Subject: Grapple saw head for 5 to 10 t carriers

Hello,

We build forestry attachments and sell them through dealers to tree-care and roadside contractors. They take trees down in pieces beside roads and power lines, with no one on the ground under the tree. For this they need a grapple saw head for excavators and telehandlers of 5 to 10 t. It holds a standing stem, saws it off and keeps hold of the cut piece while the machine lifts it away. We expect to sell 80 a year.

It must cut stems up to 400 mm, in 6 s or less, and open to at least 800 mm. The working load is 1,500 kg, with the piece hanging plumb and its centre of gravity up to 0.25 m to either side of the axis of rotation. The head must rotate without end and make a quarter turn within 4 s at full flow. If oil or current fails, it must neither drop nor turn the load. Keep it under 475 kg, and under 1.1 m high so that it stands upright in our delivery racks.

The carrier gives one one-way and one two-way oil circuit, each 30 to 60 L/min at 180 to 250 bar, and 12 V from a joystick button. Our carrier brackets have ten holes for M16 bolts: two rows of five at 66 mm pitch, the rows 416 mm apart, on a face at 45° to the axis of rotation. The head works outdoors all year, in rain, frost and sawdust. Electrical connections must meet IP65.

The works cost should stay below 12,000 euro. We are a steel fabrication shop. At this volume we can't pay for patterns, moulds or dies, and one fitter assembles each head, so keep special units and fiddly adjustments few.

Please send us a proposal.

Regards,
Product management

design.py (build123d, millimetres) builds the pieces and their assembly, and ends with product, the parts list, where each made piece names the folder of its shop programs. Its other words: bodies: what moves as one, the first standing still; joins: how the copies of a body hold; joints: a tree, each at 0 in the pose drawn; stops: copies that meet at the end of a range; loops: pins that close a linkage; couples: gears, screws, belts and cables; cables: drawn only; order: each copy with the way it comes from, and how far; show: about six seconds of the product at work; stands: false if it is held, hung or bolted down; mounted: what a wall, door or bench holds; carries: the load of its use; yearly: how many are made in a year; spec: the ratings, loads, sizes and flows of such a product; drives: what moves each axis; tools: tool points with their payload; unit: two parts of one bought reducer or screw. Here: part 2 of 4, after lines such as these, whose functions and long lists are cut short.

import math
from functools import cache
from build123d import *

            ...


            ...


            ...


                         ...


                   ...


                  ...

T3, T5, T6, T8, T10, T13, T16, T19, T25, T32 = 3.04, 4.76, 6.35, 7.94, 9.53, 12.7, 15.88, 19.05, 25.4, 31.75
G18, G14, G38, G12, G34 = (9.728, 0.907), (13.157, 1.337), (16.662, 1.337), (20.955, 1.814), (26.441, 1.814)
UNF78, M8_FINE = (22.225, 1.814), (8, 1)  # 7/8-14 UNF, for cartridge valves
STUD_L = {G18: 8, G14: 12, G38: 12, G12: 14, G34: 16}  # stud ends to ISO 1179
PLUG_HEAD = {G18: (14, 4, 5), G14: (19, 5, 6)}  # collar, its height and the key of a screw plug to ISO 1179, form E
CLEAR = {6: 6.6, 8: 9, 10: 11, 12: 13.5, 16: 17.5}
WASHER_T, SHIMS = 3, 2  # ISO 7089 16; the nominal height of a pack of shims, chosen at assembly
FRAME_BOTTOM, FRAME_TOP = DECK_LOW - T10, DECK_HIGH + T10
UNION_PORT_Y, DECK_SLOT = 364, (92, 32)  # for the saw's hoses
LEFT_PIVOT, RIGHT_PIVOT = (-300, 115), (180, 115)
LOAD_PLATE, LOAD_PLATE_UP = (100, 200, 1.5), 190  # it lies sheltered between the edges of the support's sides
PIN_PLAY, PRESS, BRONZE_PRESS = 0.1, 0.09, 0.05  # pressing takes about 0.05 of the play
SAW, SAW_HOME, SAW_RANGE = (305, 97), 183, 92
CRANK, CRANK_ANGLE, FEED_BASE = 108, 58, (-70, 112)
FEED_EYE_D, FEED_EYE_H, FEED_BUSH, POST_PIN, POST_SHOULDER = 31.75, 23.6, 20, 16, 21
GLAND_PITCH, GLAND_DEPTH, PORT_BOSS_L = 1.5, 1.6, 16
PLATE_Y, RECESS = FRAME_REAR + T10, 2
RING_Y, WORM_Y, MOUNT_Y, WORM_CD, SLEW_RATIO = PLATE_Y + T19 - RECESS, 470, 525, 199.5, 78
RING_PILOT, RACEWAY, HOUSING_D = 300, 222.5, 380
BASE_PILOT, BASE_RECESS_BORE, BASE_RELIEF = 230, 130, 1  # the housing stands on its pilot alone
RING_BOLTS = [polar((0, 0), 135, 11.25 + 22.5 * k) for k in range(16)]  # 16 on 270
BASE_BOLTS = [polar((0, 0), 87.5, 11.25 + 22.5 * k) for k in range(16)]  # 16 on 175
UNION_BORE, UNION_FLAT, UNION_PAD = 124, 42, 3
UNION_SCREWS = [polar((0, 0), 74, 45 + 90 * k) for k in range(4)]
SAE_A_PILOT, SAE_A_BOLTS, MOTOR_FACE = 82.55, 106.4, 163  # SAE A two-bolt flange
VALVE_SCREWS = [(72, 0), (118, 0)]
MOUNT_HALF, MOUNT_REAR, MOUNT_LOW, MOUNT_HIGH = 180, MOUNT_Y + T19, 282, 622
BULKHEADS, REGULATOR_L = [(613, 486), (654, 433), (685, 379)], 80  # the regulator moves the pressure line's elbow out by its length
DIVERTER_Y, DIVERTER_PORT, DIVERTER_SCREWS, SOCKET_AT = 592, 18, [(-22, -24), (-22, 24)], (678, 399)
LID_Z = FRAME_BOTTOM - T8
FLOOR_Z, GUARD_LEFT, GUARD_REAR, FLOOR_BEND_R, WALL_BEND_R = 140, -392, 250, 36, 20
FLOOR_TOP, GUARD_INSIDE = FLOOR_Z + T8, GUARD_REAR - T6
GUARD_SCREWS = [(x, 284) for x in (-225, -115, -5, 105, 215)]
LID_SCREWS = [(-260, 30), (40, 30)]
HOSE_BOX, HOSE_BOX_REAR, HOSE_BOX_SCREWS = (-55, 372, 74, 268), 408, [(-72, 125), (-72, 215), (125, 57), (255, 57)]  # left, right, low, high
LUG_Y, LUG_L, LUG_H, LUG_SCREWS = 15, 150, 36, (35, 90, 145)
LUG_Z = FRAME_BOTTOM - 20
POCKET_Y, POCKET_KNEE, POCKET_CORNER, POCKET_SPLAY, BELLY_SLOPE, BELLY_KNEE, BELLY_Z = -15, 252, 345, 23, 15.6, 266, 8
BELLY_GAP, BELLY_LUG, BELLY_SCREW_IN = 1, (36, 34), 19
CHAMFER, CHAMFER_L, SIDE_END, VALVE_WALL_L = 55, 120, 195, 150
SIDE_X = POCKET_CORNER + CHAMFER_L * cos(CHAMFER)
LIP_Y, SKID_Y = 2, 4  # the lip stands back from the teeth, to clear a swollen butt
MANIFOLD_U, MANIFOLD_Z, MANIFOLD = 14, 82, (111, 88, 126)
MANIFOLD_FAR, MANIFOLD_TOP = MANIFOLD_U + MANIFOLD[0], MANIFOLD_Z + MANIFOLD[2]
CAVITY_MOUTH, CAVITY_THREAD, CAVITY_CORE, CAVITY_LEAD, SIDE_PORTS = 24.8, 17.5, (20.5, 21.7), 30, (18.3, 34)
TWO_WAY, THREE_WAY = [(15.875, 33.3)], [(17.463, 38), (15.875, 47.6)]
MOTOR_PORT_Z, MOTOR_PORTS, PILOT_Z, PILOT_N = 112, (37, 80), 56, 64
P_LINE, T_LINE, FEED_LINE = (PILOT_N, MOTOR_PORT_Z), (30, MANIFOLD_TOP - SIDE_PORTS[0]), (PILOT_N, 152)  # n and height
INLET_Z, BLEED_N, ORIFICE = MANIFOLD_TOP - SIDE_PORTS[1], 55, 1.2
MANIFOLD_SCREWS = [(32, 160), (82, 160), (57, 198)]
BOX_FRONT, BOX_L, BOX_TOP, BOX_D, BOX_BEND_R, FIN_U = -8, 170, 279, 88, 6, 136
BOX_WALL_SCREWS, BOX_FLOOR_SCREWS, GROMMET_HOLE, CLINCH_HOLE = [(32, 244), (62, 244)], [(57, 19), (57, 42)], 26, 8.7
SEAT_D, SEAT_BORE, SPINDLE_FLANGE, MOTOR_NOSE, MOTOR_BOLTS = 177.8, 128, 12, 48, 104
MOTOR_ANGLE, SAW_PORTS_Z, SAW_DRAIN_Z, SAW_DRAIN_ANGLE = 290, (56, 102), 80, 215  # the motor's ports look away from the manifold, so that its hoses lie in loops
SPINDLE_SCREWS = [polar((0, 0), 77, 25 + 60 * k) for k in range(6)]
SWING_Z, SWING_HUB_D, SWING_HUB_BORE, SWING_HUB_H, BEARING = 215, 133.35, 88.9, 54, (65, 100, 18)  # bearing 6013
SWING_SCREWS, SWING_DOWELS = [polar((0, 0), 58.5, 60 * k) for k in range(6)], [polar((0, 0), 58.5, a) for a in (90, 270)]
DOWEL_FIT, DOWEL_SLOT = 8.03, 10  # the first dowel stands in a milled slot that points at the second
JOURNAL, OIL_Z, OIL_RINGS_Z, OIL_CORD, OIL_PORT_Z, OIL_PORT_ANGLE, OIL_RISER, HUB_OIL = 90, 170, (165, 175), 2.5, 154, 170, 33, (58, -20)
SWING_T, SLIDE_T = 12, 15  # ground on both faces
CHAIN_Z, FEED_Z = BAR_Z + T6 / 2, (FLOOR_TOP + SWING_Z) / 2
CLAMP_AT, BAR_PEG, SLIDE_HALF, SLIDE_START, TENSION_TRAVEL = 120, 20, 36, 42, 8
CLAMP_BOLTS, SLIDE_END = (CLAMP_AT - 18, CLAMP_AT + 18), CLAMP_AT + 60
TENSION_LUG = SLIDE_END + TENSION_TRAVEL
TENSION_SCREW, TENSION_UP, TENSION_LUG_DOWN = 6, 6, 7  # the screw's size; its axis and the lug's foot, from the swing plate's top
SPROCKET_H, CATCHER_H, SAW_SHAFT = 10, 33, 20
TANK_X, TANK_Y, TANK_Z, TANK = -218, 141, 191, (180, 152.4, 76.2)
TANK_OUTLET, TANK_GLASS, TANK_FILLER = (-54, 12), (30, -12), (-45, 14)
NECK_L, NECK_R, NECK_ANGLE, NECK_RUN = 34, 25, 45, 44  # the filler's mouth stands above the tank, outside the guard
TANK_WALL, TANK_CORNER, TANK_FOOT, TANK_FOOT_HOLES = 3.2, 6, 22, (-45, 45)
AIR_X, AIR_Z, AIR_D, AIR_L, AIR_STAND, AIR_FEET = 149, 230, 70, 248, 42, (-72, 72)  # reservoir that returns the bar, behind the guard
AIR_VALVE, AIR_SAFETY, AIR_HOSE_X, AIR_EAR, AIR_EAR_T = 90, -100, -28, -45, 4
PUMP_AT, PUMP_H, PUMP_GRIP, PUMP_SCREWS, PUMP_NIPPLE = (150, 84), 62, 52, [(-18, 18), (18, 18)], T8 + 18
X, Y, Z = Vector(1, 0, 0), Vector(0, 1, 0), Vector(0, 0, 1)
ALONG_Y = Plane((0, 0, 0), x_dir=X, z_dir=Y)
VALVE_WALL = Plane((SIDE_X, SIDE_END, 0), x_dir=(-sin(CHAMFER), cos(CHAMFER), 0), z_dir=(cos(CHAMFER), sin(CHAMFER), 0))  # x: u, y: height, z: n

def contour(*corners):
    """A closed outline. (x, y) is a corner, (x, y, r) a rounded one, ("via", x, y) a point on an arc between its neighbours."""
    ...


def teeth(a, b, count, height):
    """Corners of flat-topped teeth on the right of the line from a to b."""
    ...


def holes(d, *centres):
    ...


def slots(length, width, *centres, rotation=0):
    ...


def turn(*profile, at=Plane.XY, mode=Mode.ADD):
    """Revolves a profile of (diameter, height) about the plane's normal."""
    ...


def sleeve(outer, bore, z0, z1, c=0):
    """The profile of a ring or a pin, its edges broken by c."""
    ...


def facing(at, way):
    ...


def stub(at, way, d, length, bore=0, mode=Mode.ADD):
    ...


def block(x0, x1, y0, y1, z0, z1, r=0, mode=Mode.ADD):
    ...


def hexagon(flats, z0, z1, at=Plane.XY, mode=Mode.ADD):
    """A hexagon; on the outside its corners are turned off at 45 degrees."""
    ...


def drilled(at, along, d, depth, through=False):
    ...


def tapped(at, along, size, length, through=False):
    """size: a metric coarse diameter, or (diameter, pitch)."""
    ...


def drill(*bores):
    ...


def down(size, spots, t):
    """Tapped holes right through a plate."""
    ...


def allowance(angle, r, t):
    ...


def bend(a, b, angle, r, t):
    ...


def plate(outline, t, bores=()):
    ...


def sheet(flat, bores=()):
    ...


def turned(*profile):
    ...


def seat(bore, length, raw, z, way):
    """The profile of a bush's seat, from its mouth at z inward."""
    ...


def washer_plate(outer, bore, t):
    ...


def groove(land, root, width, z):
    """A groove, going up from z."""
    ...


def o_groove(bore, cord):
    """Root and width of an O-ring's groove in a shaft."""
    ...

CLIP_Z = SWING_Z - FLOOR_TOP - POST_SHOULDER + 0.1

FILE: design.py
def make_feed_post():
    d, top = POST_PIN - PIN_PLAY, CLIP_Z + 4.5
    return turned((0, -7), (POST_PIN - 1, -7), (POST_PIN, -6.5), (POST_PIN, 0), (25.4, 0), (25.4, POST_SHOULDER), (d, POST_SHOULDER), (d, CLIP_Z), (12, CLIP_Z), (12, CLIP_Z + 1.5), (d, CLIP_Z + 1.5),
                  (d, top - 1), (d - 2, top), (0, top))  # groove for DIN 6799 12


def port_boss(d, port):
    return turned((d - 2, 0), (d, 1), (d, PORT_BOSS_L), (port[0], PORT_BOSS_L), (port[0], 0))


def make_large_port(): return port_boss(25.4, G38)
def make_small_port(): return port_boss(22.225, G14)
def make_filler_port(): return port_boss(34.925, G34)


# ---------------------------------------------------------------- saw guard
def wall_point(u, n, z=0):
    return tuple(VALVE_WALL.from_local_coords((u, z, n)))


WALL_END_U = (GUARD_INSIDE - SIDE_END + T6 * sin(CHAMFER)) / cos(CHAMFER)  # where the rear wall meets the valve wall
CHAMFER_START = polar((POCKET_CORNER, POCKET_Y), T6, CHAMFER + 90)


def pocket_inside(y, gap=0):
    """The inside of the corner wall in plan, less the gap, from y on its first facet round to the rear wall."""
    t, r = T6 + gap, WALL_BEND_R - gap
    x, (x0, y0) = SIDE_X - t, polar(CHAMFER_START, gap, CHAMFER + 90)
    return [(x0 + (y - y0) / tan(CHAMFER), y), (x, y0 + (x - x0) * tan(CHAMFER), r), (x, SIDE_END - t * tan(CHAMFER / 2), r), wall_point(WALL_END_U - gap * (1 - sin(CHAMFER)) / cos(CHAMFER), -t)[:2]]


def flat_guard_floor():
    start, arc = GUARD_LEFT + T8 + FLOOR_BEND_R, allowance(90, FLOOR_BEND_R, T8)
    end = start - arc - (FRAME_BOTTOM - FLOOR_TOP - FLOOR_BEND_R)
    with BuildSketch() as s:
        add(contour((end, -34), (start + 2, -34), *teeth((start + 8, -26), (-170, -16), 9, 5), (-135, LIP_Y - 1, 30), *pocket_inside(LIP_Y - 1), (end + 15, GUARD_INSIDE), (end + 15, 180), (end, 165)))
        holes(SEAT_BORE + 0.4, SAW)
        holes(CLEAR[10], *[(SAW[0] + x, SAW[1] + y) for x, y in SPINDLE_SCREWS])
        holes(POST_PIN + 0.3, FEED_BASE)
        holes(GROMMET_HOLE, PUMP_AT)
        holes(CLEAR[12], *[(end + FRAME_BOTTOM - LUG_Z, y) for y in LUG_SCREWS])
    return s.sketch, T8, (0, 100), [bend((start - arc / 2, -34), (start - arc / 2, GUARD_INSIDE), 90, FLOOR_BEND_R, T8)]


TANK_SCREWS = [(TANK_X + side * (TANK[0] / 2 + TANK_FOOT), TANK_Y + y) for side in (-1, 1) for y in TANK_FOOT_HOLES]
GUARD_FLOOR_HOLES = down(8, TANK_SCREWS + [(PUMP_AT[0] + x, PUMP_AT[1] + y) for x, y in PUMP_SCREWS], T8)


def make_guard_floor():
    return sheet(flat_guard_floor(), GUARD_FLOOR_HOLES)


FEED_HOSE_X, FEED_SLOT, DRAIN_HOLE = 126, (56, GROMMET_HOLE), (205, 95)  # each passes the nut of its hose


def flat_guard_back():
    start, arc, right = LID_Z - T6 - WALL_BEND_R, allowance(90, WALL_BEND_R, T6), wall_point(WALL_END_U + T6 / cos(CHAMFER), -T6)[0]
    end = start + arc + 32
    with BuildSketch() as s:
        add(contour((GUARD_LEFT, end, 8), (GUARD_LEFT, FLOOR_Z - 6, FLOOR_BEND_R + T8), (BELLY_KNEE - (FLOOR_Z - 6) / tan(BELLY_SLOPE), FLOOR_Z - 6), (BELLY_KNEE, 0), (right, 0), (right, end, 8)))
        slots(*FEED_SLOT, (FEED_HOSE_X, FEED_Z))
        holes(GROMMET_HOLE, DRAIN_HOLE, (AIR_HOSE_X, FEED_Z))
        holes(34, *[(TANK_X + x, TANK_Z + z) for x, z in (TANK_FILLER, TANK_GLASS)])
    return s.sketch, T6, (0, 220), [bend((GUARD_LEFT, start + arc / 2), (right, start + arc / 2), -90, WALL_BEND_R, T6)]


GUARD_BACK_HOLES = [drilled((x, LID_Z, GUARD_REAR - y), -Y, CLEAR[10], T6, True) for x, y in GUARD_SCREWS] + down(6, HOSE_BOX_SCREWS + [(AIR_X + x, AIR_Z + AIR_EAR) for x in AIR_FEET], T6)


def make_guard_back():
    return sheet(flat_guard_back(), GUARD_BACK_HOLES)


def flat_hose_cover():
    """A back, a bottom and one side; bottom and side end in a tab that lies on the guard."""
    (left, right, low, high), edge, arc = HOSE_BOX, BOX_BEND_R + T3, allowance(90, BOX_BEND_R, T3)
    x0, z0, leg = left + edge, low + edge, arc + HOSE_BOX_REAR - GUARD_REAR - 2 * edge
    def side(x): return x0 - leg - arc - (left - BOX_BEND_R - x)
    def bottom(z): return z0 - leg - arc - (low - BOX_BEND_R - z)
    (u0, u1), (v0, v1), tip = (100, 280), (105, 235), leg + arc + 22
    with BuildSketch() as s:
        add(contour((x0, z0 - leg + 2, 4), (u0, z0 - leg + 2), (u0, z0 - tip, 6), (u1, z0 - tip, 6), (u1, z0 - leg + 30), (right, z0 - arc - 4), (right, high, 8), (x0 - leg + 2, high, 4),
                    (x0 - leg + 2, v1), (x0 - tip, v1, 6), (x0 - tip, v0, 6), (x0 - leg + 2, v0), (x0 - leg + 2, z0, 4), (x0, z0)))
        holes(CLEAR[6], *[(side(x), z) if x < left else (x, bottom(z)) for x, z in HOSE_BOX_SCREWS])
        holes(36, (AIR_X + AIR_VALVE, AIR_Z))  # way in to the tyre valve
    near, far = arc / 2, leg + arc / 2
    lines = [((u0, z0 - far), (u1, z0 - far), -90), ((x0 - far, v0), (x0 - far, v1), -90), ((x0, z0 - near), (right, z0 - near), 90), ((x0 - near, z0), (x0 - near, high), 90)]
    return s.sketch, T3, (100, 180), [bend(a, b, angle, BOX_BEND_R, T3) for a, b, angle in lines]


def make_hose_cover():
    return sheet(flat_hose_cover())


def flat_pocket_front():
    start, arc = POCKET_KNEE + (WALL_BEND_R + T6) * tan(POCKET_SPLAY / 2), allowance(POCKET_SPLAY, WALL_BEND_R, T6)
    knee, rise, top = start - arc, tan(BELLY_SLOPE) * cos(POCKET_SPLAY), FLOOR_Z - 10
    with BuildSketch() as s:
        add(contour((knee - 1, 0), (CHAMFER_START[0], 0), (CHAMFER_START[0], top), (knee - 1, top), (knee - 25, FLOOR_Z), (knee - 480, FLOOR_Z), (knee - 480, 479 * rise)))
        slots(62, 15, *[(301, 24 + 33 * k) for k in range(3)])
    return s.sketch, T6, (300, 110), [bend((start - arc / 2, 0), (start - arc / 2, top), -POCKET_SPLAY, WALL_BEND_R, T6)]


def make_pocket_front():
    return sheet(flat_pocket_front())


def flat_corner_wall():
    outer, first = WALL_BEND_R + T6, 90 - CHAMFER
    back1, back2, arc1, arc2 = outer * tan(first / 2), outer * tan(CHAMFER / 2), allowance(first, WALL_BEND_R, T6), allowance(CHAMFER, WALL_BEND_R, T6)
    start1, side_y = CHAMFER_L - back1, POCKET_Y + CHAMFER_L * sin(CHAMFER)
    def side(y): return start1 + arc1 + y - side_y - back1
    start2 = side(SIDE_END - back2)
    def wall(u): return start2 + arc2 + u - back2
    low, high = 211, 268
    with BuildSketch() as s:
        add(contour((0, 0), (wall(VALVE_WALL_L), 0), (wall(VALVE_WALL_L), high, 8), (side(162), high, 22), (side(146), low, 24), (0, low)))
        slots(72, 16, (60, 157), (60, 192))
        holes(46, (72, 96))
        holes(7, *[(side(y), z) for y in (112, 160) for z in (36, 90, 189)], (side(140), 122))
        slots(MOTOR_PORTS[1] - MOTOR_PORTS[0] + 33, 33, (wall(sum(MOTOR_PORTS) / 2), MOTOR_PORT_Z))
        holes(GROMMET_HOLE, (wall(MOTOR_PORTS[0]), PILOT_Z))
        holes(CLEAR[6], *[(wall(u), z) for u, z in BOX_WALL_SCREWS])
        holes(CLEAR[8], *[(wall(u), z) for u, z in MANIFOLD_SCREWS])
    return s.sketch, T6, (20, 20), [bend((x, 0), (x, z), -a, WALL_BEND_R, T6) for x, z, a in ((start1 + arc1 / 2, low, first), (start2 + arc2 / 2, high, CHAMFER))]


def upright(at, angle, z=0):
    """The plane of a plate that stands on edge, running from at along the angle; its thickness lies to the right."""
    return Plane((at[0], at[1], z), x_dir=(cos(angle), sin(angle), 0), z_dir=(sin(angle), -cos(angle), 0))


CORNER_WALL = upright(CHAMFER_START, CHAMFER)


def make_corner_wall():
    return sheet(flat_corner_wall())


BELLY_FOLD = BELLY_KNEE - allowance(BELLY_SLOPE, WALL_BEND_R, T6)  # where the sloping leg begins in the flat


def splay(x):
    """The inside of the pocket's splayed front, at x on the belly's sloping leg."""
    across = BELLY_KNEE - WALL_BEND_R * sin(BELLY_SLOPE) - (BELLY_FOLD - x) * cos(BELLY_SLOPE)
    return POCKET_Y + T6 + (POCKET_KNEE + T6 * tan(POCKET_SPLAY / 2) - across) * tan(POCKET_SPLAY)


# Where each lug meets its wall, in the belly's flat, and the wall's direction; the pocket lies to the left
BELLY_LUGS = [(polar(CHAMFER_START, 24, CHAMFER), CHAMFER), ((SIDE_X - T6, 136), 90), ((292, GUARD_INSIDE), 180), ((-60, GUARD_INSIDE), 180), ((110, splay(110)), heading((0, splay(0)), (1, splay(1))))]
BELLY_SCREWS = [polar(at, BELLY_SCREW_IN, angle + 90) for at, angle in BELLY_LUGS]
BELLY_LUG_HOLES = down(10, [(0, BELLY_SCREW_IN)], T13)


def flat_belly():
    """It is screwed in, and comes off for the saw motor and the hoses."""
    front, rear, lead, middle = POCKET_Y + T6 + BELLY_GAP, GUARD_INSIDE - BELLY_GAP, BELLY_FOLD - 10, (BELLY_KNEE + BELLY_FOLD) / 2
    end = BELLY_FOLD - (FLOOR_Z - BELLY_GAP - BELLY_Z - T6 - WALL_BEND_R * (1 - cos(BELLY_SLOPE))) / sin(BELLY_SLOPE)
    front = max(front, splay(lead) + BELLY_GAP)
    with BuildSketch() as s:
        add(contour((lead, front), *pocket_inside(front, BELLY_GAP), (end, rear), (end, splay(end) + BELLY_GAP)))
        slots(70, 20, (330, 70), (330, 110))  # drains
        holes(CLEAR[10], *BELLY_SCREWS)
    return s.sketch, T6, (300, 20), [bend((middle, front), (middle, rear), BELLY_SLOPE, WALL_BEND_R, T6)]


def make_belly():
    return sheet(flat_belly())


def make_belly_lug():
    half, depth = BELLY_LUG[0] / 2, BELLY_LUG[1]
    return plate(contour((-half, 0), (half, 0), (half, depth, 10), (-half, depth, 10)), T13, BELLY_LUG_HOLES)


def make_guard_lip():
    left = GUARD_LEFT + T8 + FLOOR_BEND_R
    return plate(contour((left, FLOOR_TOP), (220, FLOOR_TOP), (220, 160), (110, 200, 20), (left - 30, 200), (left - 30, FLOOR_TOP + 22)), T8)


def make_skid():
    right = POCKET_KNEE - (SKID_Y + T6 - POCKET_Y) / tan(POCKET_SPLAY)
    return plate(contour((-170, FLOOR_Z), (-170, FLOOR_Z - 7), (right, 68), (right, FLOOR_Z)), T6)


SEAT_RING_HOLES = down(10, SPINDLE_SCREWS, T16)


def make_seat_ring():
    with BuildSketch() as s:
        Circle(SEAT_D / 2)
        holes(SEAT_BORE + 0.4, (0, 0))
    return plate(s.sketch, T16, SEAT_RING_HOLES)


def flat_valve_fin():
    r = 10
    start, arc, length = BOX_TOP + 3 - T5 - r, allowance(90, r, T5), 160
    end = start + arc + 22
    return contour((0, 62), (length, 62, 10), (length, end, 5), (0, end), (0, 214), (92, 214, 10), (92, 86, 10), (0, 86)), T5, (125, 150), [bend((0, start + arc / 2), (length, start + arc / 2), 90, r, T5)]


def make_valve_fin():
    return sheet(flat_valve_fin())


def flat_valve_cover():
    edge, arc = BOX_BEND_R + T3, allowance(90, BOX_BEND_R, T3)
    n0, n1, z0, z1 = edge, BOX_L - edge, MANIFOLD_Z - T3 + edge, BOX_TOP - edge
    leg = arc + BOX_D - edge
    def out(u): return arc + u - BOX_FRONT - edge
    tab = (BOX_WALL_SCREWS[0][1] - 18, BOX_WALL_SCREWS[0][1] + 18)
    with BuildSketch() as s:
        add(contour((n0, z0 - leg, 4), (n1, z0 - leg, 4), (n1, z0), (n1 + leg, z0, 4), (n1 + leg, z1, 4), (n1, z1), (n1, z1 + leg, 4), (n0, z1 + leg, 4),
                    (n0, tab[1]), (n0 - leg, tab[1], 4), (n0 - leg, tab[0], 4), (n0, tab[0])))
        holes(CLEAR[8], *[(n, z0 - out(u)) for u, n in BOX_FLOOR_SCREWS])
        slots(2 * (leg - out(MOTOR_PORTS[0])) + 26, 26, (PILOT_N, z0 - leg), rotation=90)  # open, so that it slides off past the banjo
        holes(PLUG_HEAD[G14][0] + 3, (T_LINE[0], z0 - out(MOTOR_PORTS[1])))  # a notch for the riser's plug
    lines = [((n0 - arc / 2, tab[0]), (n0 - arc / 2, tab[1])), ((n1 + arc / 2, z0), (n1 + arc / 2, z1)), ((n0, z0 - arc / 2), (n1, z0 - arc / 2)), ((n0, z1 + arc / 2), (n1, z1 + arc / 2))]
    return s.sketch, T3, (80, 180), [bend(a, b, -90, BOX_BEND_R, T3) for a, b in lines]


VALVE_COVER_HOLES = [drilled((0, z, BOX_FRONT + T3 - u), X, CLINCH_HOLE, T3, True) for u, z in BOX_WALL_SCREWS]


def make_valve_cover():
    return sheet(flat_valve_cover(), VALVE_COVER_HOLES)


def make_saw_lid():
    left = GUARD_LEFT + T8 + T16 + 4
    with BuildSketch() as s:
        add(contour((left, -5, 10), (-235, -28, 60), (-60, -10), (103, 8, 100), (372, 58, 45), (388, 222, 15), (272, 402, 15), (205, 402, 15), (175, 304, 15), (left, 304, 10)))
        holes(CLEAR[10], *GUARD_SCREWS)
        holes(CLEAR[8], *LID_SCREWS)
        holes(16, SAW)  # way in for the catcher's screw
        holes(40, RIGHT_PIVOT)  # with the window, the way to the pins' lower ends
        with Locations((-110, 159)):
            RectangleRounded(440, 198, 30, mode=Mode.SUBTRACT)
    return plate(s.sketch, T8)


# ---------------------------------------------------------------- saw unit, built round the sprocket's axis; the bar lies along +x
def oil_way(r, height):
    return level(OIL_PORT_ANGLE) * r + Z * (height - FLOOR_TOP)


OIL_IN, OIL_GROOVE = -level(OIL_PORT_ANGLE), (JOURNAL - 3, 3)
SPINDLE_HOLES = [drilled((*p, SPINDLE_FLANGE), -Z, CLEAR[10], SPINDLE_FLANGE, True) for p in SPINDLE_SCREWS] + [
    tapped((*polar((0, 0), MOTOR_BOLTS / 2, MOTOR_ANGLE + a), -T8), Z, 12, T8 + SPINDLE_FLANGE, True) for a in (0, 180)] + [
    dict(tapped(oil_way(SEAT_D / 2, OIL_PORT_Z), OIL_IN, M8_FINE, 10), depth=SEAT_D / 2 - OIL_RISER),
    dict(tapped(oil_way(OIL_RISER, FLOOR_Z), Z, 6, 8), depth=OIL_Z - FLOOR_Z + 1), drilled(oil_way(OIL_GROOVE[0] / 2, OIL_Z), OIL_IN, 2.5, OIL_GROOVE[0] / 2 - OIL_RISER)]
BEARING_Z = SWING_Z - 2 * BEARING[2]


def make_spindle():
    d, journal, shoulder, clip = BEARING[0] + 0.02, JOURNAL - 0.15, BEARING_Z - FLOOR_TOP, SWING_Z - FLOOR_TOP
    ring = o_groove(JOURNAL, OIL_CORD)
    grooves = [c for (root, width), z in ((ring, OIL_RINGS_Z[0]), (OIL_GROOVE, OIL_Z), (ring, OIL_RINGS_Z[1])) for c in groove(journal, root, width, z - width / 2 - FLOOR_TOP)]
    with BuildPart() as part:
        turn((SEAT_BORE - 2, -T8), (SEAT_BORE, 1 - T8), (SEAT_BORE, 0), (SEAT_D, 0), (SEAT_D, SPINDLE_FLANGE), (journal, SPINDLE_FLANGE), *grooves, (journal, shoulder - 1), (journal - 0.6, shoulder - 0.7),
             (75, shoulder - 0.7), (75, shoulder), (d, shoulder),
             (d, clip), (62, clip), (62, clip + 2.65), (d, clip + 2.65), (d, clip + 7.5), (d - 2, clip + 8.5), *sleeve(0, MOTOR_NOSE, -T8, clip + 8.5, 1)[4:])  # groove for DIN 471 65
        drill(*SPINDLE_HOLES)
    return part.part


HUB_RISER = polar((0, 0), *HUB_OIL)
HUB_OIL_WAY = dict(tapped(level(HUB_OIL[1]) * SWING_HUB_D / 2 + Z * (OIL_Z - SWING_Z), -level(HUB_OIL[1]), 6, 7), depth=(SWING_HUB_D - JOURNAL) / 2 + 0.3)
SWING_HUB_HOLES = [*[tapped((*p, 0), -Z, 8, 16) for p in SWING_SCREWS], *[dict(drilled((*p, 0), -Z, 7.97, 11), ream=True) for p in SWING_DOWELS],
                   drilled((*HUB_RISER, 0), -Z, 4.8, SWING_Z - OIL_Z), HUB_OIL_WAY]


def make_swing_hub():
    with BuildPart() as part:
        turn(*sleeve(SWING_HUB_D, 0, -SWING_HUB_H, 0, 1)[:4], *seat(BEARING[1] - 0.02, 2 * BEARING[2], JOURNAL, 0, -1), (JOURNAL, 2 - SWING_HUB_H), (JOURNAL + 1.5, -SWING_HUB_H))
        drill(*SWING_HUB_HOLES)
    return part.part


SWING_PLATE_HOLES = [*down(12, [(x, 0) for x in CLAMP_BOLTS], SWING_T), *[drilled((*p, SWING_T), -Z, CLEAR[8], SWING_T, True) for p in SWING_SCREWS],
                     dict(drilled((*SWING_DOWELS[1], SWING_T), -Z, DOWEL_FIT, SWING_T, True), ream=True), drilled((*HUB_RISER, SWING_T), -Z, 5, SWING_T, True)]
CRANK_LOCAL = CRANK_ANGLE - SAW_HOME


def make_swing_plate():
    r, pin, half = SWING_HUB_D / 2 + 2, polar((0, 0), CRANK, CRANK_LOCAL), SLIDE_HALF + 6
    eye = 19
    lean = math.degrees(math.acos((r - eye) / CRANK))
    with BuildSketch() as s:
        Circle(r)
        add(contour((0, -half), (TENSION_LUG, -half, 8), (TENSION_LUG, half, 8), (0, half)))
        add(contour((0, 0), polar((0, 0), r, CRANK_LOCAL - lean), polar(pin, eye, CRANK_LOCAL - lean), ("via", *polar(pin, eye, CRANK_LOCAL)), polar(pin, eye, CRANK_LOCAL + lean), polar((0, 0), r, CRANK_LOCAL + lean)))
        holes(90, (0, 0))
        holes(POST_PIN + 0.3, pin)
        slots(DOWEL_SLOT, DOWEL_FIT, SWING_DOWELS[0], rotation=heading(*SWING_DOWELS))
    return plate(s.sketch, SWING_T, SWING_PLATE_HOLES)


TENSION_LUG_HOLES = [drilled((0, TENSION_UP, T13), -Z, CLEAR[TENSION_SCREW], T13, True)]


def make_tension_lug():
    """It bears on the swing plate's end, is welded below and at both sides, and ends just under the bar."""
    return plate(contour((-25, -TENSION_LUG_DOWN), (25, -TENSION_LUG_DOWN), (25, SLIDE_T - 1, 4), (-25, SLIDE_T - 1, 4)), T13, TENSION_LUG_HOLES)


SLIDE_SLOT, SLIDE_SLOT_END, OIL_CHANNEL = 7.5, CLAMP_BOLTS[1] + 8, (SLIDE_START + 6, CLAMP_AT, 6.35, 3)  # the channel's ends, width and depth
BAR_SLIDE_HOLES = [dict(drilled((CLAMP_AT, BAR_PEG, SLIDE_T), -Z, 7.97, SLIDE_T, True), ream=True), drilled((CLAMP_AT, -BAR_PEG, SLIDE_T), -Z, 4, SLIDE_T - OIL_CHANNEL[3], True),
                   tapped((SLIDE_END, 0, TENSION_UP), -X, TENSION_SCREW, 19)]


def make_bar_slide():
    h, end, (near, far, width, depth) = SLIDE_SLOT, SLIDE_SLOT_END, OIL_CHANNEL
    with BuildPart() as part:
        extrude(contour((SLIDE_START, -SLIDE_HALF, 4), (SLIDE_END, -SLIDE_HALF, 4), (SLIDE_END, SLIDE_HALF, 4), (SLIDE_START, SLIDE_HALF, 4), (SLIDE_START, h),
                        (end, h), ("via", end + h, 0), (end, -h), (SLIDE_START, -h)), SLIDE_T)
        with BuildSketch():
            with Locations(((near + far) / 2, -BAR_PEG)):
                SlotCenterToCenter(far - near, width)
        extrude(amount=depth, mode=Mode.SUBTRACT)
        drill(*BAR_SLIDE_HOLES)
    return part.part


def make_bar_clamp():
    with BuildSketch() as s:
        with Locations((CLAMP_AT, 0)):
            RectangleRounded(76, 62, 10)
        holes(CLEAR[12], *[(x, 0) for x in CLAMP_BOLTS])
    return plate(s.sketch, T8)  # thin enough for its bolts to come out under the lid, with the bar at home


CATCHER_WEB, CATCHER_RECESS = 14, 15  # its seat is short enough to lift off under the lid


def make_chain_catcher():
    h = CATCHER_H
    return turned((63.5, 0), (63.5, 3), (45, 3), (45, h - 5), (63.5, h - 5), (63.5, h - 1), (61.5, h), (CATCHER_RECESS, h), (CATCHER_RECESS, CATCHER_WEB + 4), (CLEAR[8], CATCHER_WEB + 4), (CLEAR[8], CATCHER_WEB),
                  (SAW_SHAFT, CATCHER_WEB), (SAW_SHAFT, 0.5), (SAW_SHAFT + 1, 0))


# The manifold, in the block's coordinates: x is u, y the height and z is n
CAVITIES = {"Relief valve": ((MOTOR_PORTS[0], MANIFOLD_TOP, T_LINE[0]), TWO_WAY), "Feed valve": ((MOTOR_PORTS[1], MANIFOLD_TOP, P_LINE[0]), THREE_WAY)}
# Drillings that are stopped after machining: the mouth and the way in
RISER_MOUTH, BLEED_MOUTH = ((MOTOR_PORTS[1], MANIFOLD_Z, T_LINE[0]), Y), ((MOTOR_PORTS[1], FEED_LINE[1], MANIFOLD[1]), -Z)
INLET_MOUTH, SPILL_MOUTH = ((MANIFOLD_U, INLET_Z, P_LINE[0]), X), ((MOTOR_PORTS[1], T_LINE[1], MANIFOLD[1]), -Z)


def lead_ins(lands):
    """The cone before each land of a cavity: its large diameter, and the depths at which it begins and ends."""
    return [(d - 0.2, depth, depth + (d - 0.2 - land) / 2 / tan(CAVITY_LEAD)) for (d, depth), (land, _) in zip([CAVITY_CORE, *lands], lands)]


def manifold_holes():
    far, thick, (p_u, t_u), (p_n, t_n) = MANIFOLD_FAR, MANIFOLD[1], MOTOR_PORTS, (P_LINE[0], T_LINE[0])
    def port(at, along, size, d, depth):
        mouth = tapped(at, along, size, STUD_L[size] + 2 * size[1] + 0.5)
        return [dict(mouth, depth=depth)] if d == mouth["d"] else [mouth, drilled(at, along, d, depth)]
    def cavity(at, lands, d, height):
        return [dict(tapped(at, -Y, UNF78, CAVITY_THREAD), depth=CAVITY_CORE[1]), *[drilled(at, -Y, math.floor(2 * land - 0.4) / 2, depth + 0.5) for land, depth in lands], drilled(at, -Y, d, MANIFOLD_TOP - height)]
    return [*port((far, P_LINE[1], p_n), -X, G12, 13, far - p_u + 7), *port((p_u, MOTOR_PORT_Z, 0), Z, G12, 11, p_n),  # pressure in, and out to the motor
            *port((t_u, MOTOR_PORT_Z, 0), Z, G12, 13, t_n + 7), *port(*RISER_MOUTH, G14, 11.8, T_LINE[1] - MANIFOLD_Z), *port((far, T_LINE[1], t_n), -X, G12, 13, far - p_u),  # from the motor, up, and out to tank
            *cavity(*CAVITIES["Relief valve"], 10, MOTOR_PORT_Z),  # nose: pressure; side: tank
            *port((p_u, MANIFOLD_Z, p_n), Y, G14, 8.5, INLET_Z - MANIFOLD_Z + 4),  # pressure down to the oiler's pilot, and up toward the feed valve
            *cavity(*CAVITIES["Feed valve"], 13, FEED_LINE[1] - 6), *port(*INLET_MOUTH, G18, 6.5, t_u - MANIFOLD_U - 6), *port(*SPILL_MOUTH, G18, 6.5, thick - t_n),  # nose: 40 bar; lower side: pressure; upper side: tank
            *port((far, FEED_LINE[1], p_n), -X, G14, 6.5, far - t_u),  # to the feed cylinder
            dict(*port(*BLEED_MOUTH, G14, 11.8, thick - BLEED_N), flat=True),  # from the feed line; the bleed jet's head seats on its floor
            dict(tapped((t_u, FEED_LINE[1], BLEED_N), -Z, 8, 11), depth=BLEED_N - t_n),  # through the jet to tank
            *[tapped((u, z, 0), Z, 8, 12) for u, z in MANIFOLD_SCREWS], *[tapped((u, MANIFOLD_Z, n), Y, 8, 12) for u, n in BOX_FLOOR_SCREWS]]


def make_manifold():
    with BuildPart() as part:
        block(MANIFOLD_U, MANIFOLD_FAR, MANIFOLD_Z, MANIFOLD_TOP, 0, MANIFOLD[1])
        drill(*manifold_holes())
        for at, lands in CAVITIES.values():
            seat_depth = (CAVITY_MOUTH - CAVITY_CORE[0]) / 2 / tan(CAVITY_LEAD)
            turn((0, 0), (CAVITY_MOUTH, 0), (CAVITY_CORE[0], seat_depth), (0, seat_depth), at=facing(at, -Y), mode=Mode.SUBTRACT)  # seat of the cartridge's O-ring
            for (d, depth), (large, start, end) in zip(lands, lead_ins(lands)):
                turn((0, start - 1), (large, start - 1), (large, start), (d, end), (d, depth), (0, depth), at=facing(at, -Y), mode=Mode.SUBTRACT)
    return part.part


TANK_HOLES = [drilled((x, side * TANK[1] / 2, z), -Y * side, d, TANK_WALL, True) for (x, z), side, d in ((TANK_OUTLET, -1, 11), (TANK_GLASS, 1, 15), (TANK_FILLER, 1, 24))]


def make_tank_tube():
    with BuildPart() as part:
        with BuildSketch(Plane.YZ):
            RectangleRounded(*TANK[1:], TANK_CORNER)
            RectangleRounded(TANK[1] - 2 * TANK_WALL, TANK[2] - 2 * TANK_WALL, TANK_CORNER - TANK_WALL, mode=Mode.SUBTRACT)
        extrude(amount=TANK[0] / 2, both=True)
        drill(*TANK_HOLES)
    return part.part


def flat_tank_end():
    r, half, top = 3.5, TANK[1] / 2 + 2, TANK[2] / 2 + 2
    start, arc = FLOOR_TOP - TANK_Z + T3 + r, allowance(90, r, T3)
    screw = start - arc - (TANK_FOOT - T3 - r)
    with BuildSketch() as s:
        add(contour((-half, screw - 11, 5), (half, screw - 11, 5), (half, top, 6), (-half, top, 6)))
        holes(CLEAR[8], *[(y, screw) for y in TANK_FOOT_HOLES])
    return s.sketch, T3, (0, 0), [bend((-half, start - arc / 2), (half, start - arc / 2), 90, r, T3)]


def make_tank_end():
    return sheet(flat_tank_end())


# ---------------------------------------------------------------- standard parts
def shank(d, length):
    return [(0, -length), (d - 1.2, -length), (d, 0.6 - length), (d, 0)]


@cache
def make_socket_screw(d, length):
    head, key = {6: (10, 5), 8: (13, 6), 10: (16, 8), 12: (18, 10)}[d]
    with BuildPart() as part:
        turn(*shank(d, length), (head, 0), (head, 0.9 * d), (head - 0.18 * d, d), (0, d))
        hexagon(key, 0.45 * d, d, mode=Mode.SUBTRACT)
    return part.part


@cache
def make_button_screw(d, length):
    head, key, h = {6: (10.5, 4, 3.3), 8: (14, 5, 4.4), 10: (17.5, 6, 5.5)}[d]
    with BuildPart() as part:
        revolve(Plane.XZ * contour(*[(w / 2, z) for w, z in shank(d, length)], (head / 2, 0), (head / 2, 0.15 * h), ("via", 0.4 * head, 0.62 * h), (0.2 * head + 0.4, h), (0, h)), Axis.Z)
        hexagon(key, 0.4 * h, h, mode=Mode.SUBTRACT)
    return part.part


@cache
def make_hex_bolt(d, length):
    flats, h = {8: (13, 5.3), 10: (16, 6.4), 12: (18, 7.5), 16: (24, 10)}[d]
    with BuildPart() as part:
        turn(*shank(d, length), (0, 0))
        hexagon(flats, 0, h)
    return part.part


LOCK_NUTS = {10: (16, 8.04, 11.9), 16: (24, 14.1, 19.1)}  # ISO 7040: across flats, steel thread, height


@cache
def make_lock_nut(d):
    flats, body, h = LOCK_NUTS[d]
    with BuildPart() as part:
        hexagon(flats, 0, body)
        turn((0, body), (0.94 * flats, body), (0.94 * flats, h - 0.13 * d), (0.8 * flats, h), (0, h))
        stub((0, 0, 0), Z, d, h, mode=Mode.SUBTRACT)
    return part.part


def make_washer():
    return washer_plate(30, 17, WASHER_T)


def make_set_screw(d, length):
    with BuildPart() as part:
        turn(*shank(d, length), (0, 0))
        hexagon(d / 2, -0.39 * d, 0, mode=Mode.SUBTRACT)
    return part.part


def make_bleed_jet():
    with BuildPart() as part:
        turn(*shank(8, 8), (11, 0), (11, 3.5), (10, 4), (0, 4))
        hexagon(4, 0.5, 4, mode=Mode.SUBTRACT)
        stub((0, 0, -8), Z, ORIFICE, 12, mode=Mode.SUBTRACT)
    return part.part


def make_clinch_nut():
    return turned((6, -0.9), (CLINCH_HOLE, -0.9), (CLINCH_HOLE, 0), (11, 0), (11, 4), (6, 4))


def make_grommet(length, width, t):
    """For a hole or a slot in a plate that lies under z = 0."""
    with BuildPart() as part:
        for grow, z, height, taper, mode in ((6, 0, 2.5, 20, Mode.ADD), (0, 0, -t, 0, Mode.ADD), (2, -t, -4, 20, Mode.ADD), (-8, 2.5, -t - 6.5, 0, Mode.SUBTRACT)):
            with BuildSketch(Plane((0, 0, z), x_dir=X, z_dir=Z * height)):
                SlotOverall(length + grow, width + grow)
            extrude(amount=abs(height), taper=taper, mode=mode)
    return part.part

def make_union_pad():
    with BuildPart() as part:
        block(-30, 30, MOUNT_Y, MOUNT_REAR, 0, UNION_PAD)
    return part.part


def make_load_plate():
    with BuildSketch() as s:
        RectangleRounded(*LOAD_PLATE[:2], 5)
    return plate(s.sketch, LOAD_PLATE[2])


def make_dowel():
    return turned(*sleeve(8, 0, 0, 20, 0.8))


def make_e_clip():
    with BuildSketch() as s:
        Circle(11.5)
        holes(12, (0, 0))
        Rectangle(12, 10.4, align=(Align.MIN, Align.CENTER), mode=Mode.SUBTRACT)
    return plate(s.sketch, 1.3)


def make_circlip():
    with BuildSketch() as s:
        with Locations((-1, 0)):
            Circle(36.3)
        with Locations((35, 6), (35, -6)):
            Circle(4.5)
        holes(62, (0, 0))
        holes(3, (35.3, 6), (35.3, -6))
        Rectangle(45, 3.4, align=(Align.MIN, Align.CENTER), mode=Mode.SUBTRACT)
    return plate(s.sketch, 2.5)


def make_o_ring(bore, cord):
    with BuildPart() as part:
        Torus((bore + cord) / 2, cord / 2)
    return part.part


def make_bearing_inner():  # balls and seals are not drawn
    return turned(*sleeve(78, BEARING[0], 0, BEARING[2], 0.6))


def make_bearing_outer():
    return turned(*sleeve(BEARING[1], 78.2, 0, BEARING[2], 0.6))


def make_grease_nipple():
    with BuildPart() as part:
        turn((0, -5.5), (6, -5.5), (6, 0), (4.5, 0), (4.5, 6), (6.5, 7.5), (6.5, 9), (4, 11), (0, 11))
        hexagon(7, 0, 3)
    return part.part


def make_nipple_cap():
    return turned((0, 11), (4, 11), (6.5, 9), (6.5, 7.5), (4.5, 6), (4.5, 4), (10, 4), (10, 12), (7, 14), (0, 14))


FITTING = {M8_FINE: (10, 7, 4, 8), **{port: (flats, STUD_L[port], bore, nipple) for port, flats, bore, nipple in (
    (G14, 19, 7, 13), (G38, 22, 10, 16), (G12, 27, 12, 20))}}  # across flats, stud's length, bore, nipple


@cache
def make_adapter(port):
    flats, length, bore, nipple = FITTING[port]
    with BuildPart() as part:
        turn(*shank(port[0], length), (nipple, 0), (nipple, 17), (nipple - 2, 18), (0, 18))
        hexagon(flats, 0, 7)
        stub((0, 0, -length), Z, bore, length + 18, mode=Mode.SUBTRACT)
    return part.part


def make_feed_throttle():
    _, length, bore, _ = FITTING[G14]
    with BuildPart() as part:  # its disc lifts off for the oil that comes back
        add(make_adapter(G14))
        stub((0, 0, -length), Z, bore + 1, 2, ORIFICE)
    return part.part


@cache
def make_plug(port):
    """Its collar tightens on the milled face, and holds a captive seal."""
    collar, h, key = PLUG_HEAD[port]
    with BuildPart() as part:
        turn(*shank(port[0], STUD_L[port]), (collar, 0), (collar, h - 0.8), (collar - 1.6, h), (0, h))
        hexagon(key, h - key, h, mode=Mode.SUBTRACT)
    return part.part


NECK_MOUTH = Pos(NECK_R, 0, NECK_L) * Rot(0, NECK_ANGLE, 0) * Pos(-NECK_R, 0, NECK_RUN)


def make_filler_neck():
    with BuildPart() as part:
        stub((0, 0, -STUD_L[G34]), Z, G34[0], STUD_L[G34] + NECK_L, 21)
        elbow_tube(G34[0], 21, NECK_L, NECK_R, 0, NECK_ANGLE)
        turn((21, -NECK_RUN), (G34[0], -NECK_RUN), (34, 6 - NECK_RUN), (34, 0), (G34[0], 0), (G34[0], -20), (21, -24), at=Plane(NECK_MOUTH))
    return part.part


def make_filler_plug():
    with BuildPart() as part:
        turn(*shank(G34[0], 12), (36, 0), (36, 4), (0, 4))
        hexagon(30, 4, 14)
    return part.part


def make_sight_glass():
    with BuildPart() as part:
        turn(*shank(G38[0], 9), (0, 0))
        hexagon(22, 0, 7)
        stub((0, 0, 7), -Z, 13, 1.5, mode=Mode.SUBTRACT)
    return part.part


def make_safety_valve():
    with BuildPart() as part:
        turn(*shank(G14[0], 10), (15, 0), (15, 28), (4, 30), (4, 34), (10, 34), (10, 38), (0, 38))
        hexagon(17, 0, 8)
    return part.part


def make_drain_plug():
    with BuildPart() as part:
        turn(*shank(G14[0], 15), (15, 0), (15, 21), (13, 22), (0, 22))
        hexagon(19, 0, 7)
        hexagon(17, 9, 20)
    return part.part


def elbow_tube(d, bore, z, r, run, angle=90):
    """A tube that leaves along +z at z and turns toward +x."""
    with BuildSketch(Plane.XY.offset(z)) as s:
        Circle(d / 2)
        holes(bore, (0, 0))
    revolve(s.sketch, Axis((r, 0, z), Y), angle)
    if run:
        stub((r - r * cos(angle), 0, z + r * sin(angle)), (sin(angle), 0, cos(angle)), d, run, bore)


PUMP_ELBOW_R, PUMP_ELBOW_Z, PUMP_ELBOW_RUN = 15, 22, 12


def make_pump_elbow():
    flats, length, bore, _ = FITTING[G14]
    with BuildPart() as part:
        turn(*shank(G14[0], length), (10, 0), (10, PUMP_ELBOW_Z), (0, PUMP_ELBOW_Z))
        hexagon(flats, 0, 6)
        hexagon(17, 8, 20)
        stub((0, 0, -length), Z, bore, length + PUMP_ELBOW_Z, mode=Mode.SUBTRACT)
        elbow_tube(10, bore, PUMP_ELBOW_Z, PUMP_ELBOW_R, PUMP_ELBOW_RUN)
    return part.part


MARKER_T = 4


def make_marker_ring():
    return turned(*sleeve(25, G14[0] + 0.4, -MARKER_T, 0, 0.5))


def make_tank_cock():
    with BuildPart() as part:
        turn(*shank(G14[0], 14), (16, 0), (16, 28), (0, 28))
        hexagon(19, 0, 6)
        stub((0, 0, 20), X, 12, 26)
        stub((0, 0, -14), Z, 7, 37, mode=Mode.SUBTRACT)
        stub((0, 0, 20), X, 7, 26, mode=Mode.SUBTRACT)
    return part.part


def make_bulkhead():
    with BuildPart() as part:
        turn(*shank(22, T13 + 22), (22, 24), (20, 25), (0, 25))
        hexagon(27, 0, 10)
        stub((0, 0, -T13 - 22), Z, 12, T13 + 47, mode=Mode.SUBTRACT)
    return part.part


def make_bulkhead_nut():
    with BuildPart() as part:
        hexagon(30, 0, 8)
        stub((0, 0, 0), Z, 22, 8, mode=Mode.SUBTRACT)
    return part.part


def make_swivel_elbow():
    with BuildPart() as part:
        hexagon(27, 13, 31)
        stub((0, 0, 31), Z, 15, 10)
        stub((0, 0, 13), Z, 22, 12, mode=Mode.SUBTRACT)
        stub((0, 0, 25), Z, 11, 16, mode=Mode.SUBTRACT)
        elbow_tube(15, 11, 41, 18, 22)
    return part.part


def make_return_adapter():
    with BuildPart() as part:
        hexagon(27, 13, 31)
        stub((0, 0, 31), Z, 20, 5)
        hexagon(24, 36, 70)
        stub((0, 0, 13), Z, 22, 12, mode=Mode.SUBTRACT)
        stub((0, 0, 25), Z, 12, 45, mode=Mode.SUBTRACT)
    return part.part


def make_flow_regulator():  # its spool is not drawn
    end = REGULATOR_L + 10
    with BuildPart() as part:
        hexagon(27, 13, 31)
        hexagon(36, 31, end)
        turn((0, end), (22, end), (22, end + 14), (20, end + 15), (0, end + 15))
        stub((0, 0, 13), Z, 22, 12, mode=Mode.SUBTRACT)
        stub((0, 0, 25), Z, 12, REGULATOR_L, mode=Mode.SUBTRACT)
    return part.part


def make_supply_socket():
    with BuildPart() as part:
        turn((0, -T13 - 6), (11, -T13 - 6), (11, -12), (16, -12), (16, 0), (16, 18), (12, 18), (12, 6), (0, 6))
        hexagon(19, 0, 4)
        block(4.5, 6.5, -1, 1, 6, 18)  # key
        for y in (-2.5, 2.5):
            stub((0, y, 6), Z, 1.5, 9)
    return part.part


@cache
def make_banjo_bolt(port, grip):
    flats, length, bore, _ = FITTING[port]
    with BuildPart() as part:
        turn(*shank(port[0], grip + length), (0, 0))
        hexagon(flats, 0, 8)
        stub((0, 0, -grip - length), Z, bore - 1, length + grip * 0.75, mode=Mode.SUBTRACT)
        stub((-port[0], 0, -grip / 2), X, bore - 3, 2 * port[0], mode=Mode.SUBTRACT)
    return part.part


BANJO_H = 2 * (MANIFOLD_Z - PILOT_Z)


def make_banjo():
    with BuildPart() as part:
        turn((0, 0), (20, 0), (20, BANJO_H / 2 - 10), (25, BANJO_H / 2 - 6), (25, BANJO_H / 2 + 6), (20, BANJO_H / 2 + 10), (0, BANJO_H / 2 + 10))
        stub((0, 0, BANJO_H / 2), X, 12, 42)
        hexagon(17, 24, 38, at=facing((0, 0, BANJO_H / 2), X))
        stub((0, 0, 0), Z, G14[0] + 0.3, BANJO_H, mode=Mode.SUBTRACT)
        stub((0, 0, BANJO_H / 2), X, 6, 42, mode=Mode.SUBTRACT)
    return part.part


CARTRIDGE_THREAD = 13


def make_cartridge(lands):
    """A seal with back-up rings bears on each land of its cavity, and an O-ring in the mouth; the spool is not drawn."""
    nose = [(UNF78[0], -CARTRIDGE_THREAD)]
    for (d, _), (_, _, end) in zip(lands, lead_ins(lands)):
        nose += [(d - 1, nose[-1][1]), (d - 1, -end - 0.5), (d, -end - 1), (d, -end - 5), (d - 1, -end - 5.5)]
    with BuildPart() as part:
        turn((0, 54), (9.5, 54), (9.5, 38), (22, 38), (22, 0), (CAVITY_MOUTH, 0), (UNF78[0], -2.2), *nose, (0, nose[-1][1]))
        hexagon(25.4, 0, 10)
        hexagon(14, 38, 44)
    return part.part


AIR_HOLES = [tapped((-AIR_L / 2, 0, 0), X, G14, 15), tapped((AIR_SAFETY, 0, -AIR_STAND), Z, G14, 13)] + [drilled((x, -AIR_STAND, AIR_EAR), Y, CLEAR[6], AIR_EAR_T, True) for x in AIR_FEET]


def make_air_reservoir():
    end, r = AIR_L / 2, AIR_D / 2
    with BuildPart() as part:
        revolve(contour((-end, 0), (-end, 11), (12 - end, 11), (12 - end, r, 14), (end, r, 14), (end, 0)), Axis.X)
        for x in AIR_FEET:
            block(x - 12, x + 12, -AIR_STAND, 6 - r, -12, 12)
            block(x - 12, x + 12, -AIR_STAND, AIR_EAR_T - AIR_STAND, AIR_EAR - 22, 30)
        stub((AIR_SAFETY, 0, -AIR_STAND), Z, 22, 12)
        stub((AIR_VALVE, r - 6, 0), Y, 9, HOSE_BOX_REAR - GUARD_REAR - AIR_STAND - r - 2)  # long tyre valve with its cap
        drill(*AIR_HOLES)
    return part.part


# ---------------------------------------------------------------- bought units
# Slew drive: its origin lies on the slew axis at y = 0; the worm's parts are built along z from the worm's middle
WORM = Plane((0, WORM_Y, WORM_CD), x_dir=Z, z_dir=X)
BALL, BALL_Y, WORM_D, WORM_BEARING, WORM_END = 20, 465, 48, (35, 62, 82, 100), -125
WORM_CAP_SCREWS = [polar((0, 0), 41, 45 + 90 * k) for k in range(4)]
SLEW_HOUSING_HOLES = [tapped(WORM.from_local_coords((x, 0, MOTOR_FACE)), -X, 12, 20) for x in (-SAE_A_BOLTS / 2, SAE_A_BOLTS / 2)] + [
    tapped(WORM.from_local_coords((*p, WORM_END)), X, 8, 14) for p in WORM_CAP_SCREWS]
WORM_NIPPLES = (-95, 0)
SLEW_HOUSING_HOLES += [tapped((x, WORM_Y, WORM_CD + 38), -Z, 6, 6, True) for x in WORM_NIPPLES]


def sae_flange(r):
    ear = (SAE_A_BOLTS / 2, 0)
    a = math.degrees(math.acos((r - 14) / ear[0]))
    half = [polar(ear, 14, -a), ("via", ear[0] + 14, 0), polar(ear, 14, a), polar((0, 0), r, a), ("via", 0, r), polar((0, 0), r, 180 - a)]
    return contour(*half, *[(*c[:-2], -c[-2], -c[-1]) for c in half])


def raceway():
    add(Pos(0, BALL_Y, 0) * Rot(90, 0, 0) * Solid.make_torus(RACEWAY / 2, BALL / 2 + 0.05), mode=Mode.SUBTRACT)


def make_slew_housing():
    back, foot = MOUNT_Y - BASE_RELIEF, MOUNT_Y + RECESS
    with BuildPart() as part:
        turn((0, 424), (HOUSING_D - 16, 424), (HOUSING_D, 432), (HOUSING_D, back - 4), (HOUSING_D - 8, back), (BASE_PILOT, back), (BASE_PILOT, foot - 0.5), (BASE_PILOT - 1, foot), (0, foot), at=ALONG_Y)
        turn((0, WORM_END), (96, WORM_END), (96, WORM_END + 16), (76, WORM_END + 22), (76, 78), (92, 132), (92, MOTOR_FACE), (0, MOTOR_FACE), at=WORM)
        extrude(WORM.offset(MOTOR_FACE - 16) * sae_flange(47), 16)
        extrude(Plane((0, WORM_Y + 14, WORM_CD), x_dir=X, z_dir=-Y) * contour((80, -36), (MOTOR_FACE - 16, -66), (MOTOR_FACE - 16, 66), (80, 36)), 28)
        turn((0, 424), (RING_PILOT + 10, 424), (RING_PILOT + 10, 430), (HOUSING_D - 22, 430), (HOUSING_D - 14, 434), (HOUSING_D - 14, 517), (230, 517), (222, 505), (134, 505), (134, foot), (0, foot), at=ALONG_Y, mode=Mode.SUBTRACT)
        turn((0, WORM_END), (62, WORM_END), (62, WORM_BEARING[3]), (50, WORM_BEARING[3]), (50, MOTOR_FACE - 7), (SAE_A_PILOT + 0.05, MOTOR_FACE - 7), (SAE_A_PILOT + 0.05, MOTOR_FACE), (0, MOTOR_FACE), at=WORM, mode=Mode.SUBTRACT)
        drill(*[drilled((x, 505, z), Y, CLEAR[16], foot - 505, True) for x, z in BASE_BOLTS], *SLEW_HOUSING_HOLES)
    return part.part


INNER_RING_HOLES = [tapped((x, 505, z), -Y, 16, 32) for x, z in BASE_BOLTS]
OUTER_RING_HOLES = [tapped((x, RING_Y, z), Y, 16, 32) for x, z in RING_BOLTS]


def make_slew_inner_ring():
    with BuildPart() as part:
        turn(*sleeve(RACEWAY - 5, 145, 430, 505, 1), at=ALONG_Y)
        raceway()
        drill(*INNER_RING_HOLES)
    return part.part


def make_slew_gear_ring():
    gear = 2 * WORM_CD - WORM_D - 1
    with BuildPart() as part:
        turn((RING_PILOT - 2, RING_Y), (RING_PILOT, RING_Y + 1), (RING_PILOT, WORM_Y - 20), (gear, WORM_Y - 18), (gear, WORM_Y + 18), (RING_PILOT, WORM_Y + 20), (RING_PILOT, 497),
             (RACEWAY + 5, 497), (RACEWAY + 5, RING_Y), at=ALONG_Y)
        raceway()
        with BuildSketch(ALONG_Y.offset(WORM_Y - 20)):
            with PolarLocations(gear / 2, SLEW_RATIO):
                Polygon((1, -4), (1, 4), (-7, 1.5), (-7, -1.5), align=None)
        extrude(amount=40, mode=Mode.SUBTRACT)
        drill(*OUTER_RING_HOLES)
    return part.part


def make_slew_balls():
    with BuildPart() as part:
        turn(*sleeve(RACEWAY + 3, RACEWAY - 3, BALL_Y - 12, BALL_Y + 12), at=ALONG_Y)
        for k in range(28):
            x, z = polar((0, 0), RACEWAY / 2, 360 / 28 * k)
            add(Plane((x, BALL_Y, z), x_dir=Y, z_dir=(x, 0, z)) * Solid.make_sphere(BALL / 2))
    return part.part


def make_slew_seal():
    with BuildPart() as part:
        turn(*sleeve(RING_PILOT + 10, RING_PILOT, 424, 430, 0.5), at=ALONG_Y)
    return part.part


def make_race_seal():
    with BuildPart() as part:
        turn(*sleeve(RACEWAY + 5, RACEWAY - 5, 432, 438, 0.5), at=ALONG_Y)
    return part.part


def spline(play, z0, z1, mode):
    """SAE 6B, 1 in."""
    with BuildSketch(Plane.XY.offset(z0)) as s:
        Circle(10.8 + play)
        with PolarLocations(11, 6):
            Rectangle(2.6 + 2 * play, 6.3 + 2 * play)
    extrude(s.sketch, z1 - z0, mode=mode)


def make_worm():  # its thread is not drawn
    d, _, near, far = WORM_BEARING
    with BuildPart() as part:
        turn((0, -far), (d, -far), (d, -near), (42, -near), (42, -62), (WORM_D, -59), (WORM_D, 59), (42, 62), (42, near), (d, near), (d, MOTOR_FACE - 9), (0, MOTOR_FACE - 9))
        spline(0.05, MOTOR_FACE - 43, MOTOR_FACE - 9, Mode.SUBTRACT)
    return part.part


def make_worm_bearing():
    return turned(*sleeve(WORM_BEARING[1], WORM_BEARING[0] + 0.04, 0, WORM_BEARING[3] - WORM_BEARING[2], 0.8))


def make_worm_cap():
    with BuildPart() as part:
        turn((0, WORM_END - 10), (92, WORM_END - 10), (96, WORM_END - 8), (96, WORM_END), (61.95, WORM_END), (61.95, -WORM_BEARING[3]), (52, -WORM_BEARING[3]), (52, WORM_END), (0, WORM_END))
        drill(*[drilled((*p, WORM_END), -Z, CLEAR[8], 10, True) for p in WORM_CAP_SCREWS])
    return part.part


# Orbital motor, from its flange along z; x is up and -y is toward the carrier
MOTOR_FLANGE, MOTOR_L, MOTOR_PAD, TAG_T, TAG_SCREWS = 17, 177, 54, 6, [(-22, 0), (22, 0)]
SLEW_MOTOR_HOLES = [tapped((x, -MOTOR_PAD, z), Y, 8, 16) for z, x in VALVE_SCREWS] + [tapped((0, 0, MOTOR_L + 5), -Z, G14, 11)] + [tapped((*p, MOTOR_L + 5), -Z, 6, 10) for p in TAG_SCREWS]


def make_slew_motor():
    with BuildPart() as part:
        extrude(sae_flange(47), MOTOR_FLANGE)
        turn((0, -6), (SAE_A_PILOT, -6), (SAE_A_PILOT, MOTOR_FLANGE), (84, MOTOR_FLANGE), (84, 76), (104, 94), (104, 106), (101, 107), (101, 109), (104, 110), (104, 161), (101, 162), (101, 164), (104, 165),
             (104, MOTOR_L - 3), (98, MOTOR_L), (0, MOTOR_L))
        block(-29, 29, -13, 13, MOTOR_L, MOTOR_L + 5, 12)
        block(-28, 28, -MOTOR_PAD, -20, 60, 132, 4)
        for k in range(7):
            hexagon(13, MOTOR_L, MOTOR_L + 6, at=Plane((*polar((0, 0), 39, 26 + 360 / 7 * k), 0)))
        drill(*[drilled((x, 0, 0), Z, CLEAR[12], MOTOR_FLANGE, True) for x in (-SAE_A_BOLTS / 2, SAE_A_BOLTS / 2)], *SLEW_MOTOR_HOLES)
        stub((0, 0, -6), Z, 25.6, 60, mode=Mode.SUBTRACT)
        stub((0, 0, 10), Z, 35.2, 44, mode=Mode.SUBTRACT)
    return part.part


def make_slew_motor_shaft():
    with BuildPart() as part:
        stub((0, 0, -8), Z, 25.4, 61.9)
        stub((0, 0, 10.1), Z, 35, 43.8)
        spline(0, -41, -8, Mode.ADD)
    return part.part


def make_port_cap():
    with BuildSketch() as s:
        SlotOverall(62, 20)
        Circle(17)
        holes(G14[0] + 0.4, (0, 0))
        holes(CLEAR[6], *TAG_SCREWS)
    return plate(s.sketch, TAG_T)


def make_slew_valve():
    with BuildPart() as part:
        block(-32, 44, -MOTOR_PAD - 32, -MOTOR_PAD, 60, 130, 3)
        stub((34, -MOTOR_PAD - 16, 130), Z, 16, 14, 10)
        stub((20, -MOTOR_PAD - 16, 60), -Z, 16, 14, 10)
        drill(*[drilled((x, -MOTOR_PAD, z), -Y, CLEAR[8], 32, True) for z, x in VALVE_SCREWS])
    return part.part


# Rotary union, round the slew axis
UNION_TAIL, UNION_SIDE_Y, UNION_HALF, UNION_DOWN = 580, 568, 44, {"pressure": -28, "drain": 0, "return": 28}
UNION_GRIP = {"close": 32, "open": -32, "tank": 0}  # the last joins the saw's return
UNION_REAR = {"pressure": (18, -8), "drain": (12, 24), "return": (-16, -22)}


def make_union_rotor():
    with BuildPart() as part:
        extrude(ALONG_Y.offset(PLATE_Y - 12) * contour((-65, -65, 12), (65, -65, 12), (65, 65, 12), (-65, 65, 12)), 12)
        block(-UNION_HALF, UNION_HALF, 348, PLATE_Y - 12, -UNION_HALF, UNION_HALF)
        turn((0, PLATE_Y), (UNION_BORE, PLATE_Y), (UNION_BORE, PLATE_Y + 9), (70, PLATE_Y + 9), (70, 507), (80, 507), (80, 515), (0, 515), at=ALONG_Y)
        for line, x in UNION_DOWN.items():
            stub((x, UNION_PORT_Y, -UNION_HALF), -Z, 13 if line == "drain" else 20, 18, 7 if line == "drain" else 12)
        for line, z in UNION_GRIP.items():
            stub((-UNION_HALF, UNION_PORT_Y, z), -X, 13 if line == "tank" else 16, 18, 7 if line == "tank" else 10)
        drill(*[drilled((x, PLATE_Y, z), -Y, CLEAR[10], 12, True) for x, z in UNION_SCREWS])
    return part.part


def make_union_sleeve():
    with BuildPart() as part:
        turn((70.1, PLATE_Y + 9.1), (110, PLATE_Y + 9.1), (110, MOUNT_Y - 3), (0, MOUNT_Y - 3), (0, 515.1), (80.2, 515.1), (80.2, 506.9), (70.1, 506.9), at=ALONG_Y)
        block(-34, 34, MOUNT_Y - 3, UNION_TAIL, -UNION_FLAT, UNION_FLAT)
        for line, (x, z) in UNION_REAR.items():
            stub((x, UNION_TAIL, z), Y, 13 if line == "drain" else 20, 12, 7 if line == "drain" else 12)
        for z in (-DIVERTER_PORT, DIVERTER_PORT):
            stub((34, UNION_SIDE_Y, z), X, 16, 18, 10)
    return part.part


# Solenoid diverter, from the left cheek along +x
DIVERTER_HOLES = [tapped((0, y, z), X, 8, 15) for y, z in DIVERTER_SCREWS]
